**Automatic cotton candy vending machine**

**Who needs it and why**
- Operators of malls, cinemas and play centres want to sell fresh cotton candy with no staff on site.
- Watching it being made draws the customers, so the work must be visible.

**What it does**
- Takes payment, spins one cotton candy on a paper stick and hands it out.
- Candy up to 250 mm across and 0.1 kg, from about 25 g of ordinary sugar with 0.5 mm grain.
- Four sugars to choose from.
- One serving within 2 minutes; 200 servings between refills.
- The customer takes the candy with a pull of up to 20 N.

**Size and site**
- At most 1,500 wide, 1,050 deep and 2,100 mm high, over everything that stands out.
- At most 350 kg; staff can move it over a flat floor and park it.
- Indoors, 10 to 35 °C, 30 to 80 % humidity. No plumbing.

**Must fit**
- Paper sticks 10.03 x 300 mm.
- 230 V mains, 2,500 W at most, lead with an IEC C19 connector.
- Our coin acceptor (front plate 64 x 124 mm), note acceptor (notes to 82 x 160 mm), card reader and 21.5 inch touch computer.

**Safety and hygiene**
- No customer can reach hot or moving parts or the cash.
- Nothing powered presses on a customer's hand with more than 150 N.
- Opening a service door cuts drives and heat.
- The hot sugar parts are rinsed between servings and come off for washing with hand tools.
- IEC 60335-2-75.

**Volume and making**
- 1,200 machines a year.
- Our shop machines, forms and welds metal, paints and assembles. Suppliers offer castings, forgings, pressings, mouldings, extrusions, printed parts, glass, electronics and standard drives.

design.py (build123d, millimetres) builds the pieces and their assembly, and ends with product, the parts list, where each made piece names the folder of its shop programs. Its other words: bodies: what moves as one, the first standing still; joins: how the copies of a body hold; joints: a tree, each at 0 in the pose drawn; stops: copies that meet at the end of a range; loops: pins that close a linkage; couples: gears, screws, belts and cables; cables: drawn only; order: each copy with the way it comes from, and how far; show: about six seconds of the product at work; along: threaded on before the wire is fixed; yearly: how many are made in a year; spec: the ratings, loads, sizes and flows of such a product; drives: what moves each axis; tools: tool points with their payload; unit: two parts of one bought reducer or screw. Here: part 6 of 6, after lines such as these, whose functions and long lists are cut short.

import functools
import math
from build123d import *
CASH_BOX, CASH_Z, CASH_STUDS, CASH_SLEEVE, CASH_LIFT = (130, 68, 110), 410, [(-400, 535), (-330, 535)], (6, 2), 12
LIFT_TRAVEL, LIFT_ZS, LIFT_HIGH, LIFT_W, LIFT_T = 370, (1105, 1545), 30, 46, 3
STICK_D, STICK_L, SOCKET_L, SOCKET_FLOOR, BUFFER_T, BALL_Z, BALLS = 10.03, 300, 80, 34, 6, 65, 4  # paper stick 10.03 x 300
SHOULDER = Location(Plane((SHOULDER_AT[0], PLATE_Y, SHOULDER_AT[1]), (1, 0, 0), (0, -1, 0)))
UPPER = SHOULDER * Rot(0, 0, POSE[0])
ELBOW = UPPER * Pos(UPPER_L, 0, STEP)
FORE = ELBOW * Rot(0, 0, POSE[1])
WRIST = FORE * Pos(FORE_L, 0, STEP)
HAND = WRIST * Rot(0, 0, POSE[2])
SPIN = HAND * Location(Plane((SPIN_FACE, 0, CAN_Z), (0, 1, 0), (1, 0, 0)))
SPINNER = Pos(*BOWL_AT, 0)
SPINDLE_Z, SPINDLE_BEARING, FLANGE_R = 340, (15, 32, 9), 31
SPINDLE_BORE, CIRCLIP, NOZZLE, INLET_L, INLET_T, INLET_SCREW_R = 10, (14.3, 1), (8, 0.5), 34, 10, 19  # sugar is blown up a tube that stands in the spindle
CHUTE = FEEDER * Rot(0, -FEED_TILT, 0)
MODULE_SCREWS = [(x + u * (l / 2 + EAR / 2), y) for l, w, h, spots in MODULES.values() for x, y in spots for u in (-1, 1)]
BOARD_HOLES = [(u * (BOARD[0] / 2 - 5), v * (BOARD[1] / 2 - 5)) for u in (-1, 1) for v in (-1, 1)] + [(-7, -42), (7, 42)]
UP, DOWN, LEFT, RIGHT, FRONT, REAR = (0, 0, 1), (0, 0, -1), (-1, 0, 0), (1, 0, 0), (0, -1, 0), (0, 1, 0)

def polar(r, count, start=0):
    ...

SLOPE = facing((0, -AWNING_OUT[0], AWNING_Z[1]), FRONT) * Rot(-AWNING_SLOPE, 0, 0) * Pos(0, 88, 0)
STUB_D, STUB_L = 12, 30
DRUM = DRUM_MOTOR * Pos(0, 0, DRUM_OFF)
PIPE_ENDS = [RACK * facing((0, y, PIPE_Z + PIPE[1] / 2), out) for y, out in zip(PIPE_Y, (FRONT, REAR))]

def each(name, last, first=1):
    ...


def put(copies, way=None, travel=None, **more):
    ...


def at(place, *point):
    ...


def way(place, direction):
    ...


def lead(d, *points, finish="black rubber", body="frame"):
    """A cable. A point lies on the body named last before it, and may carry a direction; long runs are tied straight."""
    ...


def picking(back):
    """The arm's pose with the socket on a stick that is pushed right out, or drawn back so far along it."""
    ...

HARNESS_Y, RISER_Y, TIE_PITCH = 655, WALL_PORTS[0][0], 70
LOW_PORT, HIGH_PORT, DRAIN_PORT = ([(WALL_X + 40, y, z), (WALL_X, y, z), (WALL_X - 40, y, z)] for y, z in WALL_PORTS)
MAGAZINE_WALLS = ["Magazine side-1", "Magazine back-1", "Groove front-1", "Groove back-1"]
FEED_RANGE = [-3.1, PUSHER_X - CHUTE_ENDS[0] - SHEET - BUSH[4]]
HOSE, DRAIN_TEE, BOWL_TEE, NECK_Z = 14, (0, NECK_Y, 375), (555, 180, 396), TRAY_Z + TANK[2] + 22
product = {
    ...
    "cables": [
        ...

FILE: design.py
        lead(HOSE, at(PIPE_ENDS[1], 0, 0, STUB_L), at(PIPE_ENDS[1], 0, 0, STUB_L + 10), (-380, 695, 1200), *HIGH_PORT[::-1], (-40, RISER_Y, 1200), (300, RISER_Y, 640), (540, 600, 380), (590, 400, 290), at(SPINNER, 70, 10, 245), (*at(SPINNER, 0, 0, SPINDLE_Z - INLET_L - 10), UP), at(SPINNER, 0, 0, SPINDLE_Z - INLET_L), finish="clear"),
    ],
    "order": [
        put(["Base rail-1"]),
        put(each("Castor pad", 2), DOWN, 20),
        put(each("Base rail", 3, 2), UP, 50),
        put(each("Rail nut", 4), UP, 20),
        {"group": "water tray", "steps": [
            put(["Water tray-1"]),
            put(each("Tray stud", 6), DOWN, 15),
        ]},
        put(["@water tray"], UP, 50),
        put(["Partition-1"], UP, 60),
        put(each("Lift stud", 8, 5), RIGHT, 15),
        put(each("Inner switch stud", 2), LEFT, 15),
        {"group": "deck", "steps": [
            put(["Deck-1"]),
            put(each("Deck nut", 6), DOWN, 6),
        ]},
        put(["@deck"], RIGHT, 30),
        {"group": "rear liner", "steps": [
            put(["Rear liner-1"]),
            put([*each("Plate stud", 4), "Earth stud-2"], FRONT, 15),
        ]},
        put(["@rear liner"], REAR, 30),
        {"group": "pedestal", "steps": [
            put(["Pedestal-1"]),
            put(each("Pedestal nut", 4), REAR, 6),
            put(each("Pedestal nut", 6, 5), LEFT, 6),
        ]},
        put(["@pedestal"], RIGHT, 30),
        put(["Front sill-1", "Rear sill-1"], RIGHT, 30),
        put([*each("Jamb", 2), "Apron-1"], RIGHT, 30),
        put(["Lid ledge-1"], UP, 10),
        put(["Ceiling-1"], RIGHT, 30),
        {"group": "shaper bracket", "steps": [
            put(["Shaper bracket-1"]),
            put(each("Shaper nut", 2), REAR, 6),
        ]},
        put(["@shaper bracket"], DOWN, 30),
        put(["Bay floor-1"], LEFT, 30),
        {"group": "sugar shelf", "steps": [
            put(["Sugar shelf-1"]),
            put(each("Shelf nut", 7), DOWN, 6),
        ]},
        put(["@sugar shelf"], LEFT, 30),
        put(["Bay liner-1"], LEFT, 30),
        {"group": "front frame", "steps": [
            put(["Front frame-1"]),
            put(each("Emblem nut", 6), REAR, 6),
        ]},
        put(["@front frame"], FRONT, 30),
        put(["Deck bar-1", "Hatch tunnel-1", *each("Cabinet leaf", 2)], FRONT, 30),
        {"group": "rear frame", "steps": [
            put(["Rear frame-1"]),
            put([*each("Rear panel nut", 16), *each("Panel lock nut", 4)], FRONT, 6),
            put(each("Inlet nut", 2), FRONT, 6),
        ]},
        put(["@rear frame"], REAR, 30),
        put(["Post-1"], LEFT, 50),
        put(["Post-2"], RIGHT, 50),
        {"group": "left shell", "steps": [
            put(["Left shell-1"]),
            put(each("Roof nut", 2), DOWN, 6),
        ]},
        put(["@left shell"], LEFT, 670),
        {"group": "right shell", "steps": [
            put(["Right shell-1"]),
            put(each("Roof nut", 4, 3), DOWN, 6),
        ]},
        put(["@right shell"], RIGHT, 670),
        put(each("Fan stud", 4), RIGHT, 40),
        put([*each("Castor fork", 4), *each("Castor wheel", 4)], DOWN, 20),
        put([*each("Castor bolt, thread lock", 2), *each("Castor bolt, thread lock", 6, 5), *each("Castor bolt, thread lock", 10, 9), *each("Castor bolt, thread lock", 14, 13)], path=[(0, 0, -18), (-15, 0, 0), (0, 0, -100)]),
        put([*each("Castor bolt, thread lock", 4, 3), *each("Castor bolt, thread lock", 8, 7), *each("Castor bolt, thread lock", 12, 11), *each("Castor bolt, thread lock", 16, 15)], path=[(0, 0, -18), (15, 0, 0), (0, 0, -100)]),
        put(each("Wall grommet", 3), RIGHT, 10),
        put(["Wall grommet-4"], REAR, 10),
        put(each("Lamp grommet", 2), UP, 10),
        put(["Earth tag-2"], REAR, 12),
        put(["Earth nut-2"], REAR, 12),
        put(["Drain-1"], UP, 10),
        put(["Deck seal-1"], FRONT, 20),
        put(["Fan frame-1", "Fan rotor-1"], UP, 30),
        put(["Exhaust duct-1"], REAR, 360),
        put(["Exhaust filter-1"], DOWN, 30),
        put(each("Fan screw", 4), DOWN, 60),
        put(each("Fan nut", 6, 5), path=[(0, 0, 12), (-15, 0, 0), (0, -520, 0)]),
        put(each("Fan nut", 8, 7), path=[(0, 0, 12), (15, 0, 0), (0, -520, 0)]),
        put(["Fan frame-2", "Fan rotor-2"], path=[(-120, 0, 0), (0, 450, 0)]),
        put(each("Fan nut", 4), LEFT, 12),
        put(["Stick sensor-1", "Humidity probe-1", "Candy sensor-1"], path=[(0, 0, -80), (0, -380, 0)]),
        put(["Left door switch-1", "Right door switch-1", "Hatch switch-1"], FRONT, 35),
        put(["Inner door switch-1"], path=[(40, 0, 0), (0, 0, 20), (0, -300, 0)]),
        put(each("Inner switch nut", 2), path=[(40, 0, 0), (0, 0, 20), (0, -300, 0)]),
        put(each("Sensor nut", 3), UP, 35),
        put(each("Sensor nut", 6, 4), REAR, 35),
        put(["Chamber lamp-1", "Bay lamp-1"], DOWN, 30),
        put(["Shaper-1"], path=[(0, -10, 0), (0, 0, -30), (0, -300, 0)]),
        put(each("Shaper screw", 2), path=[(0, -15, 0), (0, 0, -30), (0, -300, 0)]),
        {"group": "side window", "steps": [
            put(["Side light ring-1"]),
            put(["Side frame-1"], RIGHT, 10),
            put(["Side gasket-1"], LEFT, 10),
            put(["Side glass-1"], LEFT, 10),
            put(["Side glazing tape-1"], LEFT, 10),
        ]},
        put(["@side window"], RIGHT, 30),
        put([*each("Side window screw", 3), *each("Side window screw", 8, 7)], path=[(-90, 0, 0), (0, -330, 0)]),
        put(each("Side window screw", 6, 4), path=[(-90, 0, 0), (0, 200, 0)]),
        {"group": "emblem", "steps": [
            put(["Emblem board-1"]),
            put(["Lit ring-1", *each("Lit arc", 2), *each("Long lit bar", 2), *each("Short lit bar", 2)], FRONT, 15),
        ]},
        put(["@emblem"], FRONT, 20),
        put(each("Emblem screw", 6), FRONT, 11),
        put(each("Spinner mount", 4), path=[(0, 0, 100), (0, 620, 0)]),
        {"group": "spinner", "steps": [
            put(["Chassis-1"]),
            put(["Earth stud-3"], DOWN, 15),
            put(["Earth tag-3"], UP, 12),
            put(["Earth nut-3"], UP, 12),
            {"group": "spindle", "steps": [
                put(["Spindle-1"]),
                put(["Spindle outer ring-2", "Spindle inner ring-2"], DOWN, 75),
                put(["Spindle housing-1"], DOWN, 75),
                put(["Spindle outer ring-1", "Spindle inner ring-1"], DOWN, 15),
                put(["Spindle circlip-1"], DOWN, 10),
            ]},
            put(["@spindle"], UP, 70),
            {"group": "sugar inlet", "steps": [
                put(["Sugar inlet-1"]),
                put(["Sugar nozzle-1"], UP, 40),
            ]},
            put(["@sugar inlet"], DOWN, 200),
            put(each("Sugar inlet screw, thread lock", 3), DOWN, 19),
            put(["Spinner motor-1", "Spinner rotor-1"], DOWN, 40),
            put(each("Spinner motor screw, thread lock", 4), UP, 11),
            put(["Motor pulley-1"], UP, 25),
            put(["Motor pulley screw, thread lock-1"], RIGHT, 13),
            put(["Spindle pulley-1"], UP, 125),
            put(["Spindle set screw, thread lock-1"], RIGHT, 11),
            put(["Round belt-1"], in_place="wound"),  # an endless belt, laid over its pulleys
            put(["Head carrier-1"], UP, 55),
            put(["Spindle set screw, thread lock-2"], RIGHT, 11),
            put(["Spindle set screw, thread lock-3"], REAR, 11),
            {"group": "coil", "steps": [
                put(["Induction coil-1"]),
                put([*each("Coil post", 3), "Head thermometer-1"], DOWN, 12),
            ]},
            put(["@coil"], UP, 135),
            put(each("Spindle housing screw, thread lock", 3), DOWN, 19),
        ]},
        put(["@spinner"], path=[(0, 0, 21), (0, 262, 0), (0, 0, 23), (0, 350, 0)]),
        put(each("Mount nut", 4), path=[(0, 0, 75), (-260, 0, 0), (0, 620, 0)]),
        put(each("Rim spacer", 6), path=[(0, 0, 45), (-30, 0, 0), (0, -480, 0)]),
        {"group": "bowl", "steps": [
            put(["Bowl-1"]),
            put(["Air guide-1", "Bowl dam-1"], UP, 135),
            put(["Rinse jet-1"], UP, 150),
            put(each("Hose stub", 3), DOWN, 35),
        ]},
        put(["@bowl"], path=[(0, 0, 210), (-30, 0, 0), (0, -480, 0)]),
        put(["Bowl rim-1"], path=[(0, 0, 45), (-30, 0, 0), (0, -480, 0)]),
        put(each("Rim screw", 6), UP, 43),
        {"group": "head", "steps": [
            put(["Spinner head-1"]),
            put(["Impeller-1"], DOWN, 20),
            put(["Head cover-1"], UP, 20),
            put(each("Head cover screw, thread lock", 3), UP, 13),
        ]},
        {"group": "standpipe", "steps": [
            put(["Standpipe-1"]),
            put(["Nozzle bush-1"], DOWN, 20),
        ]},
        put(["@standpipe"], UP, 110),
        put(["@head"], UP, 110),
        put(each("Head lock washer", 3), UP, 110),
        put(each("Head screw", 3), UP, 110),
        put(["Water pump-1", "Humidifier-1", "Rinse valve-1"], path=[(0, 0, 50), (-100, 0, 0), (0, -700, 0)]),
        put(each("Tray nut", 6), UP, 200),
        put(each("Tank", 2), path=[(0, 0, 45), (0, -600, 0)]),
        {"group": "lift drive 2", "steps": [
            put(["Lift bracket-3"]),
            put(["Lift motor-2", "Lift motor shaft-2"], LEFT, 30),
            put(each("Lift motor screw, thread lock", 8, 5), RIGHT, 11),
            put(["Drive pulley-2"], RIGHT, 25),
            put(["Drive pulley screw, thread lock-2"], REAR, 11),
        ]},
        {"group": "lift idler 2", "steps": [
            put(["Lift bracket-4"]),
            put(["Idler-2", "Idler axle-2"], RIGHT, 15),
            put(["Idler nut-2"], LEFT, 15),
        ]},
        put(["@lift drive 2"], path=[(-110, 0, 0), (0, 0, -30), (0, -600, 0)]),
        put(["@lift idler 2"], path=[(-140, 0, 0), (0, 0, -60), (0, -660, 0)]),
        put(each("Lift nut", 8, 5), path=[(-140, 0, 0), (0, 0, -60), (0, -660, 0)]),
        put(["Lift belt-2"], in_place="wound"),  # an endless belt, laid over its pulleys
        put(each("Guide channel", 6, 5), path=[(0, 0, 459), (-100, 0, 0), (0, -560, 0)]),
        put(["Bumper-5"], REAR, 20),
        put(["Bumper-6"], FRONT, 20),
        {"group": "inner door", "steps": [
            put(["Inner door-1"]),
            put(["Magnet-4"], RIGHT, 10),
        ]},
        put(["@inner door"], path=[(0, 0, 406), (-100, 0, 0), (0, -560, 0)]),
        put(each("Guide channel", 8, 7), path=[(0, 0, 44), (-100, 0, 0), (0, -560, 0)]),
        put(each("Bumper", 8, 7), UP, 20),
        put(["Belt clamp-2"], path=[(-140, 0, 0), (0, 0, -60), (0, -660, 0)]),
        put(each("Belt clamp screw", 4, 3), path=[(-140, 0, 0), (0, 0, -60), (0, -660, 0)]),
        {"group": "sugar feed", "steps": [
            put(["Sugar pipe-1"]),
            put(["Pipe cap-1"], FRONT, 10),
            put(["Pipe cap-2"], REAR, 10),
            put(["Hose stub-4"], FRONT, 10),
            put(["Hose stub-5"], REAR, 10),
            put(["Sugar rack-1"], LEFT, 20),
            put(each("Dose gasket", 4), UP, 10),
            put([*each("Metering motor", 4), *each("Metering shaft", 4)], LEFT, 30),
            put(each("Metering motor screw, thread lock", 8), RIGHT, 8),
            put(each("Metering wheel", 4), RIGHT, 25),
            put(each("Wheel set screw, nylon patch", 4), UP, 20),
            put(each("Metering block", 4), RIGHT, 40),
            put(each("Block screw", 8), LEFT, 13),
        ]},
        put(["@sugar feed"], path=[(0, 0, 16), (0, 720, 0)]),
        put(each("Rack screw", 5), path=[(0, 0, 20), (-60, 0, 0), (0, -700, 0)]),
        put(["Sugar blower-1"], path=[(0, 0, 20), (0, -300, 0)]),
        put(each("Blower screw", 2), path=[(0, 0, 45), (0, -300, 0)]),
        put(each("Sugar bin", 4), UP, 12),
        put(each("Bin lid", 4), UP, 14),
        {"group": "magazine", "steps": [
            put(["Magazine stand-1"]),
            put(each("Magazine nut", 4, 3), UP, 6),
            put(each("Magazine nut", 7, 5), way(CHUTE, LEFT), 6),
            put(MAGAZINE_WALLS, way(CHUTE, LEFT), 20),
            {"group": "magazine mouth", "steps": [
                put(["Magazine mouth-1"]),
                put(each("Magazine nut", 2), UP, 6),
            ]},
            put(["@magazine mouth"], way(CHUTE, LEFT), 20),
            put(each("Feed bush", 2), way(CHUTE, RIGHT), 10),
            put(["Feed home sensor-1"], way(CHUTE, LEFT), 35),
            put(["Sensor nut-7"], way(CHUTE, RIGHT), 35),
            put(["Stick wiper-1"], way(CHUTE, LEFT), 10),
            {"group": "pusher", "steps": [
                put(["Pusher-1"]),
                put(["Feed nut-1", "Magnet-2"], way(CHUTE, RIGHT), 15),
                put(each("Feed nut screw", 2), way(CHUTE, RIGHT), 16),
                put(["Guide rod-1"], way(CHUTE, LEFT), 40),
            ]},
            put(["@pusher"], path=[way(CHUTE, (0, 0, -12)), way(CHUTE, (0, 180, 0))]),
            put(["Guide rod screw, thread lock-1"], way(CHUTE, LEFT), 11),
            put(["Guide rod screw, thread lock-2"], way(CHUTE, RIGHT), 11),
            put(["Feed motor-1", "Feed screw-1"], way(CHUTE, RIGHT), 350),
            put(each("Feed motor screw, thread lock", 4), way(CHUTE, LEFT), 9, aside={copy: way(CHUTE, (-150, 0, 0)) for copy in ("Pusher-1", "Feed nut-1", "Magnet-2", *each("Feed nut screw", 2))}),
            {"group": "drum drive", "steps": [
                put(["Drum plate-1"]),
                put(["Drum motor-1", "Drum shaft-1"], way(DRUM, DOWN), 25),
                put(each("Drum motor screw, thread lock", 2), way(DRUM, UP), 8),
                put(["Feed home sensor-2"], way(DRUM, UP), 35),
                put(["Sensor nut-8"], way(DRUM, DOWN), 35),
                {"group": "drum", "steps": [
                    put(["Stick drum-1"]),
                    put(["Drum pin-1"], way(DRUM, UP), 20),
                    put(["Magnet-3"], way(DRUM, DOWN), 10),
                ]},
                put(["@drum"], way(DRUM, UP), 20),
                put(["Drum set screw, thread lock-1"], way(DRUM, RIGHT), 40),
            ]},
            put(["@drum drive"], way(DRUM, DOWN), 360),
            put(each("Magazine screw", 7, 5), way(DRUM, DOWN), 11),
            put(["Stick pack-1"], way(CHUTE, UP), 170),
        ]},
        put(["@magazine"], path=[(0, 0, 7), (-25, 0, 0), (0, -450, 0)]),
        put(each("Magazine screw", 4), path=[(0, 0, -40), (-25, 0, 0), (0, -400, 0)]),
        {"group": "arm", "steps": [
            {"group": "shoulder drive", "steps": [
                {"group": "shoulder shaft", "steps": [
                    put(["Shoulder shaft-1"]),
                    put(["Shoulder outer ring-1", "Shoulder inner ring-1"], REAR, 12),
                    put(["Shoulder outer ring-2", "Shoulder inner ring-2"], FRONT, 32),
                ]},
                put(["Shoulder gearbox-1", "Shoulder output-1", "Shoulder motor-1", "Shoulder rotor-1"]),
                put(["@shoulder shaft"], FRONT, 28),
                put(["Shoulder set screw, thread lock-1"], way(UPPER, REAR), 12),
                put(["Shoulder housing-1"], FRONT, 48),
                put(["Shoulder home sensor, thread lock-1"], way(SHOULDER, FRONT), 20),
                put(["Shoulder seal-1"], FRONT, 20),
                put(["Shoulder plate-1"], FRONT, 25),
                put(each("Shoulder screw, thread lock", 4), FRONT, 43),
                put(each("Stop washer", 2), FRONT, 9),
                put(each("Shoulder stop screw, thread lock", 2), FRONT, 11),
            ]},
            {"group": "elbow drive", "steps": [
                {"group": "elbow shaft", "steps": [
                    put(["Joint shaft-1"]),
                    put(["Joint outer ring-1", "Joint inner ring-1"], REAR, 12),
                    put(["Joint outer ring-2", "Joint inner ring-2"], FRONT, 32),
                ]},
                put(["Elbow gearbox-1", "Elbow output-1", "Elbow motor-1", "Elbow rotor-1"]),
                put(["@elbow shaft"], FRONT, 28),
                put(["Joint set screw, thread lock-1"], way(FORE, REAR), 12),
                put(["Joint housing-1"], FRONT, 48),
                put(["Joint home sensor, thread lock-1"], way(ELBOW, FRONT), 15),
                put(["Joint seal-1"], FRONT, 20),
                put(["Cover gasket-1"], FRONT, 30),
                put(["Upper link-1"], FRONT, 25),
                put(each("Joint screw, thread lock", 4), FRONT, 38),
                put(["Stop screw, thread lock-1"], FRONT, 11),
                put(["Elbow cover-1"], REAR, 120),
                put(each("Cover screw, nylon patch", 2), REAR, 23),
                put(each("Conduit grommet", 2), REAR, 10),
            ]},
            {"group": "tilt drive", "steps": [
                {"group": "tilt shaft", "steps": [
                    put(["Joint shaft-2"]),
                    put(["Joint outer ring-3", "Joint inner ring-3"], REAR, 12),
                    put(["Joint outer ring-4", "Joint inner ring-4"], FRONT, 32),
                ]},
                put(["Tilt gearbox-1", "Tilt output-1", "Tilt motor-1", "Tilt rotor-1"]),
                put(["@tilt shaft"], FRONT, 28),
                put(["Joint set screw, thread lock-2"], way(HAND, REAR), 12),
                put(["Joint housing-2"], FRONT, 48),
                put(["Joint home sensor, thread lock-2"], way(WRIST, FRONT), 15),
                put(["Joint seal-2"], FRONT, 20),
                put(["Cover gasket-2"], FRONT, 30),
                put(["Forearm-1"], FRONT, 25),
                put(each("Joint screw, thread lock", 8, 5), FRONT, 38),
                put(["Stop screw, thread lock-2"], FRONT, 11),
                put(["Wrist cover-1"], REAR, 95),
                put(each("Cover screw, nylon patch", 4, 3), REAR, 23),
                put(["Conduit grommet-3", "Lead grommet-1"], REAR, 10),
            ]},
            {"group": "spin drive", "steps": [
                put(["Motor wall-1"]),
                put(["Nose outer ring-1", "Nose inner ring-1"], way(SPIN, UP), 30),
                put(["Can lid-1"], way(SPIN, UP), 25),
                {"group": "socket", "steps": [
                    put(["Socket-1"]),
                    put(["Socket buffer-1"], way(SPIN, UP), 50),
                    *[put([plunger], way(SPIN, (x, y, 0)), 12) for plunger, (x, y) in zip(each("Ball plunger", BALLS), polar(1, BALLS))],
                ]},
                put(["@socket"], way(SPIN, UP), 30),  # pressed before the motor goes on, with the anvil under the inner ring
                put(["Spin motor-1", "Spin rotor-1"], way(SPIN, DOWN), 30),
                put(each("Can lid screw, thread lock", 4), way(SPIN, UP), 19),
                put(["Socket set screw, thread lock-1"], way(SPIN, RIGHT), 12),
            ]},
            put(["@shoulder drive"]),
            put(["Shoulder key-1"], way(UPPER, RIGHT), 10),
            put(["Shoulder key-2"], way(UPPER, LEFT), 10),
            put(["@elbow drive"], FRONT, 12),
            put(["End washer-1"], FRONT, 10),
            put(["Cap sleeve-1"], FRONT, 10),
            put(["Joint cap-1"], FRONT, 15),
            put(["Cap screw, nylon patch-1"], FRONT, 23),
            put(["Joint key-1"], way(FORE, RIGHT), 10),
            put(["@tilt drive"], FRONT, 12),
            put(["End washer-2"], FRONT, 10),
            put(["Cap sleeve-2"], FRONT, 10),
            put(["Joint cap-2"], FRONT, 15),
            put(["Cap screw, nylon patch-2"], FRONT, 23),
            put(["Joint key-2"], way(HAND, RIGHT), 10),
            put(["Wrist plate-1"], FRONT, 12),
            put(["End washer-3"], FRONT, 10),
            put(["Wrist end screw, thread lock-1"], FRONT, 13),
            put(["@spin drive"], FRONT, 20),
            put(each("Foot screw, thread lock", 2), REAR, 19),
            put(["Spin can-1"], way(SPIN, DOWN), 100),
            put(each("Can screw, nylon patch", 2), way(SPIN, DOWN), 45),
        ]},
        put(["@arm"], path=[(1.8, -7, 0), (0, 0, 130), (30, 0, 0), (0, -520, 0)]),
        put(each("Shoulder plate screw, thread lock", 4), path=[(0, -50, 0), (20, 0, 0), (0, -300, 0)]),
        {"group": "arm box", "steps": [
            put(["Arm box lid-1"]),
            put(["Conduit gland-1"], RIGHT, 12),
            put(["Gland nut-1"], LEFT, 10),
        ]},
        put(["@arm box"], path=[(110, 0, 0), (0, 0, 60), (0, -560, 0)]),
        put(each("Arm box screw", 2), RIGHT, 11),
        put(each("Arm box screw", 5, 3), path=[(0, 0, 10), (40, 0, 0), (0, -560, 0)]),
        {"group": "electrics", "steps": [
            put(["Electrical plate-1"]),
            put(each("Module nut", len(MODULE_SCREWS)), FRONT, 6),
            put(each("Standoff nut", len(BOARD_HOLES)), FRONT, 6),
            put(["Earth stud-1"], FRONT, 15),
            put(["Earth tag-1"], REAR, 12),
            put(["Earth nut-1"], REAR, 12),
            put(["24 V supply-1", "12 V supply-1", "Mains filter-1", "Breaker-1", "Contactor-1", "Induction driver-1", "Terminal strip-1", "Spinner driver-1", *each("Fuse block", 2), *each("Stepper driver", 5)], REAR, 20),
            put(each("Module screw", len(MODULE_SCREWS)), REAR, 11),
            put(each("Standoff", len(BOARD_HOLES)), REAR, 10),
            put(["Control board-1"], REAR, 10),
            put(each("Board screw", len(BOARD_HOLES)), REAR, 9),
        ]},
        put(["@electrics"], REAR, 200),
        put(each("Plate nut", 4), REAR, 12),
        put(["Mains inlet-1"], REAR, 30),
        put(each("Inlet screw", 2), REAR, 11),
        {"group": "right door", "steps": [
            put(["Right door face-1"]),
            put(["Right door rim-1"], path=[(850, 0, 0)]),
            put(["Door leaf-2"], REAR, 30),
            put([*each("Window stud", 12), *each("Screen stud", 4), *each("Speaker stud", 4), "Right earth stud-1"], FRONT, 40),
            put(["Earth tag-5"], REAR, 12),
            put(["Earth nut-5"], REAR, 12),
            {"group": "window frame", "steps": [
                put(["Light frame-1"]),
                put(["Window border-1"], FRONT, 10),
                put(["Window lamp-1"], UP, 10),
            ]},
            put(["@window frame"], REAR, 50),
            put(["Window gasket-1"], REAR, 25),
            put(["Window glass-1"], REAR, 25),
            put(["Window glazing tape-1"], REAR, 25),
            put(["Glass clamp-1"], REAR, 20),
            put(each("Window nut", 12), REAR, 12),
            {"group": "screen", "steps": [
                put(["Screen case-1", "Screen glass-1"]),
                put(["Screen glazing tape-1"], FRONT, 10),
            ]},
            put(["@screen"], REAR, 50),
            put(each("Screen nut", 4), REAR, 12),
            put(["Speaker-1"], REAR, 50),
            put(each("Speaker nut", 4), REAR, 12),
            put(["Card reader-1"], FRONT, 10),
            put(each("Card reader screw", 2), REAR, 11),
        ]},
        put(["@right door"], FRONT, 50),
        put(["Hinge pin-2"], UP, 1200),
        {"group": "left door", "steps": [
            put(["Left door face-1"]),
            put(["Left door rim-1"], LEFT, 480),
            put(["Door leaf-1", "Bar guide-1"], REAR, 30),
            put([*each("Cash box stud", 2), *each("Note acceptor stud", 4), *each("Lift stud", 4), "Left earth stud-1"], FRONT, 15),
            put(["Earth tag-4"], REAR, 12),
            put(["Earth nut-4"], REAR, 12),
            put(["Lamp grommet-3"], REAR, 10),
            {"group": "awning", "steps": [
                put(["Awning hood-1"]),
                {"group": "awning back", "steps": [
                    put(["Awning back-1"]),
                    put(each("Awning nut", 4), FRONT, 6),
                ]},
                put(["@awning back"], REAR, 10),
                {"group": "valance bar", "steps": [
                    put(["Valance bar-1"]),
                    put(each("Valance nut", 3), REAR, 6),
                ]},
                put(["@valance bar"], FRONT, 10),
                {"group": "slope bar", "steps": [
                    put(["Slope bar-1"]),
                    put(each("Slope nut", 2), way(SLOPE, DOWN), 6),
                ]},
                put(["@slope bar"], way(SLOPE, UP), 10),
                put(["Awning lamp-1"], DOWN, 20),
                put(["Awning fascia-1"], FRONT, 20),
                put(each("Valance screw", 3), FRONT, 9),
                put(each("Slope screw", 2), way(SLOPE, UP), 9),
            ]},
            put(["@awning"], FRONT, 10),
            put(each("Awning screw", 4), REAR, 9),
            {"group": "coin box", "steps": [
                put(["Coin box rim-1"]),
                {"group": "coin box back", "steps": [
                    put(["Coin box back-1"]),
                    put(each("Coin box nut", 4), FRONT, 6),
                ]},
                put(["@coin box back"], REAR, 10),
                put(["Coin box front-1"], FRONT, 10),
                put(["Coin box face-1"], FRONT, 10),
            ]},
            put(["@coin box"], FRONT, 10),
            put(each("Coin box screw", 4), REAR, 11),
            put(["Coin acceptor-1"], FRONT, 130),
            put(each("Coin acceptor screw", 4), FRONT, 13),
            put(["Note acceptor-1"], REAR, 60),
            put(each("Note acceptor nut", 4), REAR, 12),
            put(each("Cash box sleeve", 2), REAR, 12),
            put(each("Cash box nut", 2), REAR, 12),
            {"group": "cash box", "steps": [
                put(["Cash box-1"]),
                put(["Cash box back-1"], FRONT, 10),
                put(["Cash box front-1"], REAR, 10),
            ]},
            put(["@cash box"], path=[(0, 0, CASH_LIFT), (0, 80, 0)]),
            put(["Lock body-1", "Lock plug-1"], FRONT, 90),
            put(["Lock nut-1"], REAR, 20),
            {"group": "hatch guide", "steps": [
                put(["Hatch-1"]),
                put(["Hatch edge-1"], DOWN, 10),
                put(["Magnet-1"], REAR, 10),
                put(["Guide channel-1", "Guide channel-3"], LEFT, 20),
                put(["Guide channel-2", "Guide channel-4"], RIGHT, 20),
                put(each("Bumper", 2), DOWN, 15),
                put(each("Bumper", 4, 3), UP, 15),
            ]},
            put(["@hatch guide"], REAR, 90),
            {"group": "lift drive 1", "steps": [
                put(["Lift bracket-1"]),
                put(["Lift motor-1", "Lift motor shaft-1"], REAR, 30),
                put(each("Lift motor screw, thread lock", 4), FRONT, 11),
                put(["Drive pulley-1"], FRONT, 25),
                put(["Drive pulley screw, thread lock-1"], RIGHT, 11),
            ]},
            {"group": "lift idler 1", "steps": [
                put(["Lift bracket-2"]),
                put(["Idler-1", "Idler axle-1"], FRONT, 15),
                put(["Idler nut-1"], REAR, 15),
            ]},
            put(["@lift drive 1"], REAR, 90),
            put(["@lift idler 1"], REAR, 90),
            put(each("Lift nut", 4), REAR, 12),
            put(["Lift belt-1"], in_place="wound"),  # an endless belt, laid over its pulleys
            put(["Belt clamp-1"], REAR, 20),
            put(each("Belt clamp screw", 2), REAR, 23),
        ]},
        put(["Lock bar-1"], path=[(0, 0, -45), (0, -40, 0)]),
        put(["@left door"], FRONT, 130, aside={"Lock bar-1": [0, 0, -45]}),
        put(["Hinge pin-1"], UP, 1200),
        put(["Crank spacer-1"], REAR, 730),
        put(["Lock cam-1"], REAR, 730),
        put(["Crank pin, thread lock-1"], path=[(0, -25, 0), (0, 0, 60), (-25, 0, 0), (0, 780, 0)]),
        put(["Lock washer-1"], REAR, 730),
        put(["Lock screw, thread lock-1"], REAR, 730),
        {"group": "sign bracket", "steps": [
            put(["Sign bracket-1"]),
            put(each("Cloud nut", 4), REAR, 6),
        ]},
        put(["@sign bracket"], UP, 10),
        put(each("Sign screw", 4), UP, 11),
        {"group": "sign", "steps": [
            put(["Middle cloud-1"]),
            put(["Left cloud-1", "Right cloud-1"], FRONT, 10),
            put(["Letter bar-1"], FRONT, 10),
        ]},
        put(["@sign"], FRONT, 20),
        put(each("Cloud screw", 3), FRONT, 19),
        put(["Middle cloud screw-1"], FRONT, 13),
        put(["Narrow rear panel-1", "Wide rear panel-1"], REAR, 10),
        put([*each("Rear panel screw", 16), *each("Panel lock", 4)], REAR, 15),
    ],
    "show": [
        {"move": {"shoulder": 30, "tilt": 10, "drum": 140}, "seconds": 0.4},
        {"move": {**picking(0), "drum": 360}, "seconds": 0.6},  # the drum lays one stick in the groove
        {"move": {"pusher": FEED_RANGE[1]}, "seconds": 0.4},  # which is pushed into the socket
        {"move": picking(45), "seconds": 0.2},
        {"move": picking(85), "seconds": 0.2},  # and drawn out of the ceiling
        {"move": {"shoulder": 33, "elbow": 9, "tilt": -30, "pusher": 0}, "seconds": 0.8},
        {"move": {"spin": 1080, "spinner": 2880, "wheel 1": 90}, "seconds": 1.3, "steady": True},  # winds the floss
        {"move": {"shoulder": -4, "elbow": 80, "tilt": -22, "inner door": LIFT_TRAVEL}, "seconds": 0.6},  # passes the shaper
        {"move": {"shoulder": 24, "tilt": -8}, "seconds": 0.3},
        {"move": {"shoulder": 61, "tilt": 8}, "seconds": 0.6},  # leads the ball through the wall
        {"move": {"inner door": 0}, "seconds": 0.6},  # which shuts over the stick
        {"move": {"hatch": LIFT_TRAVEL}, "seconds": 0.7},  # hands it out
    ],
    "spec": {"grams": 310000, "volts": 230, "watts": 2500, "hot": {"Spinner head-1": 200},
             "flows": [{"of": "air", "bar": 0.06, "in": at(PIPE_ENDS[0], 0, 0, STUB_L - 4), "out": at(PIPE_ENDS[1], 0, 0, STUB_L - 4), "bore": 6}]},
}
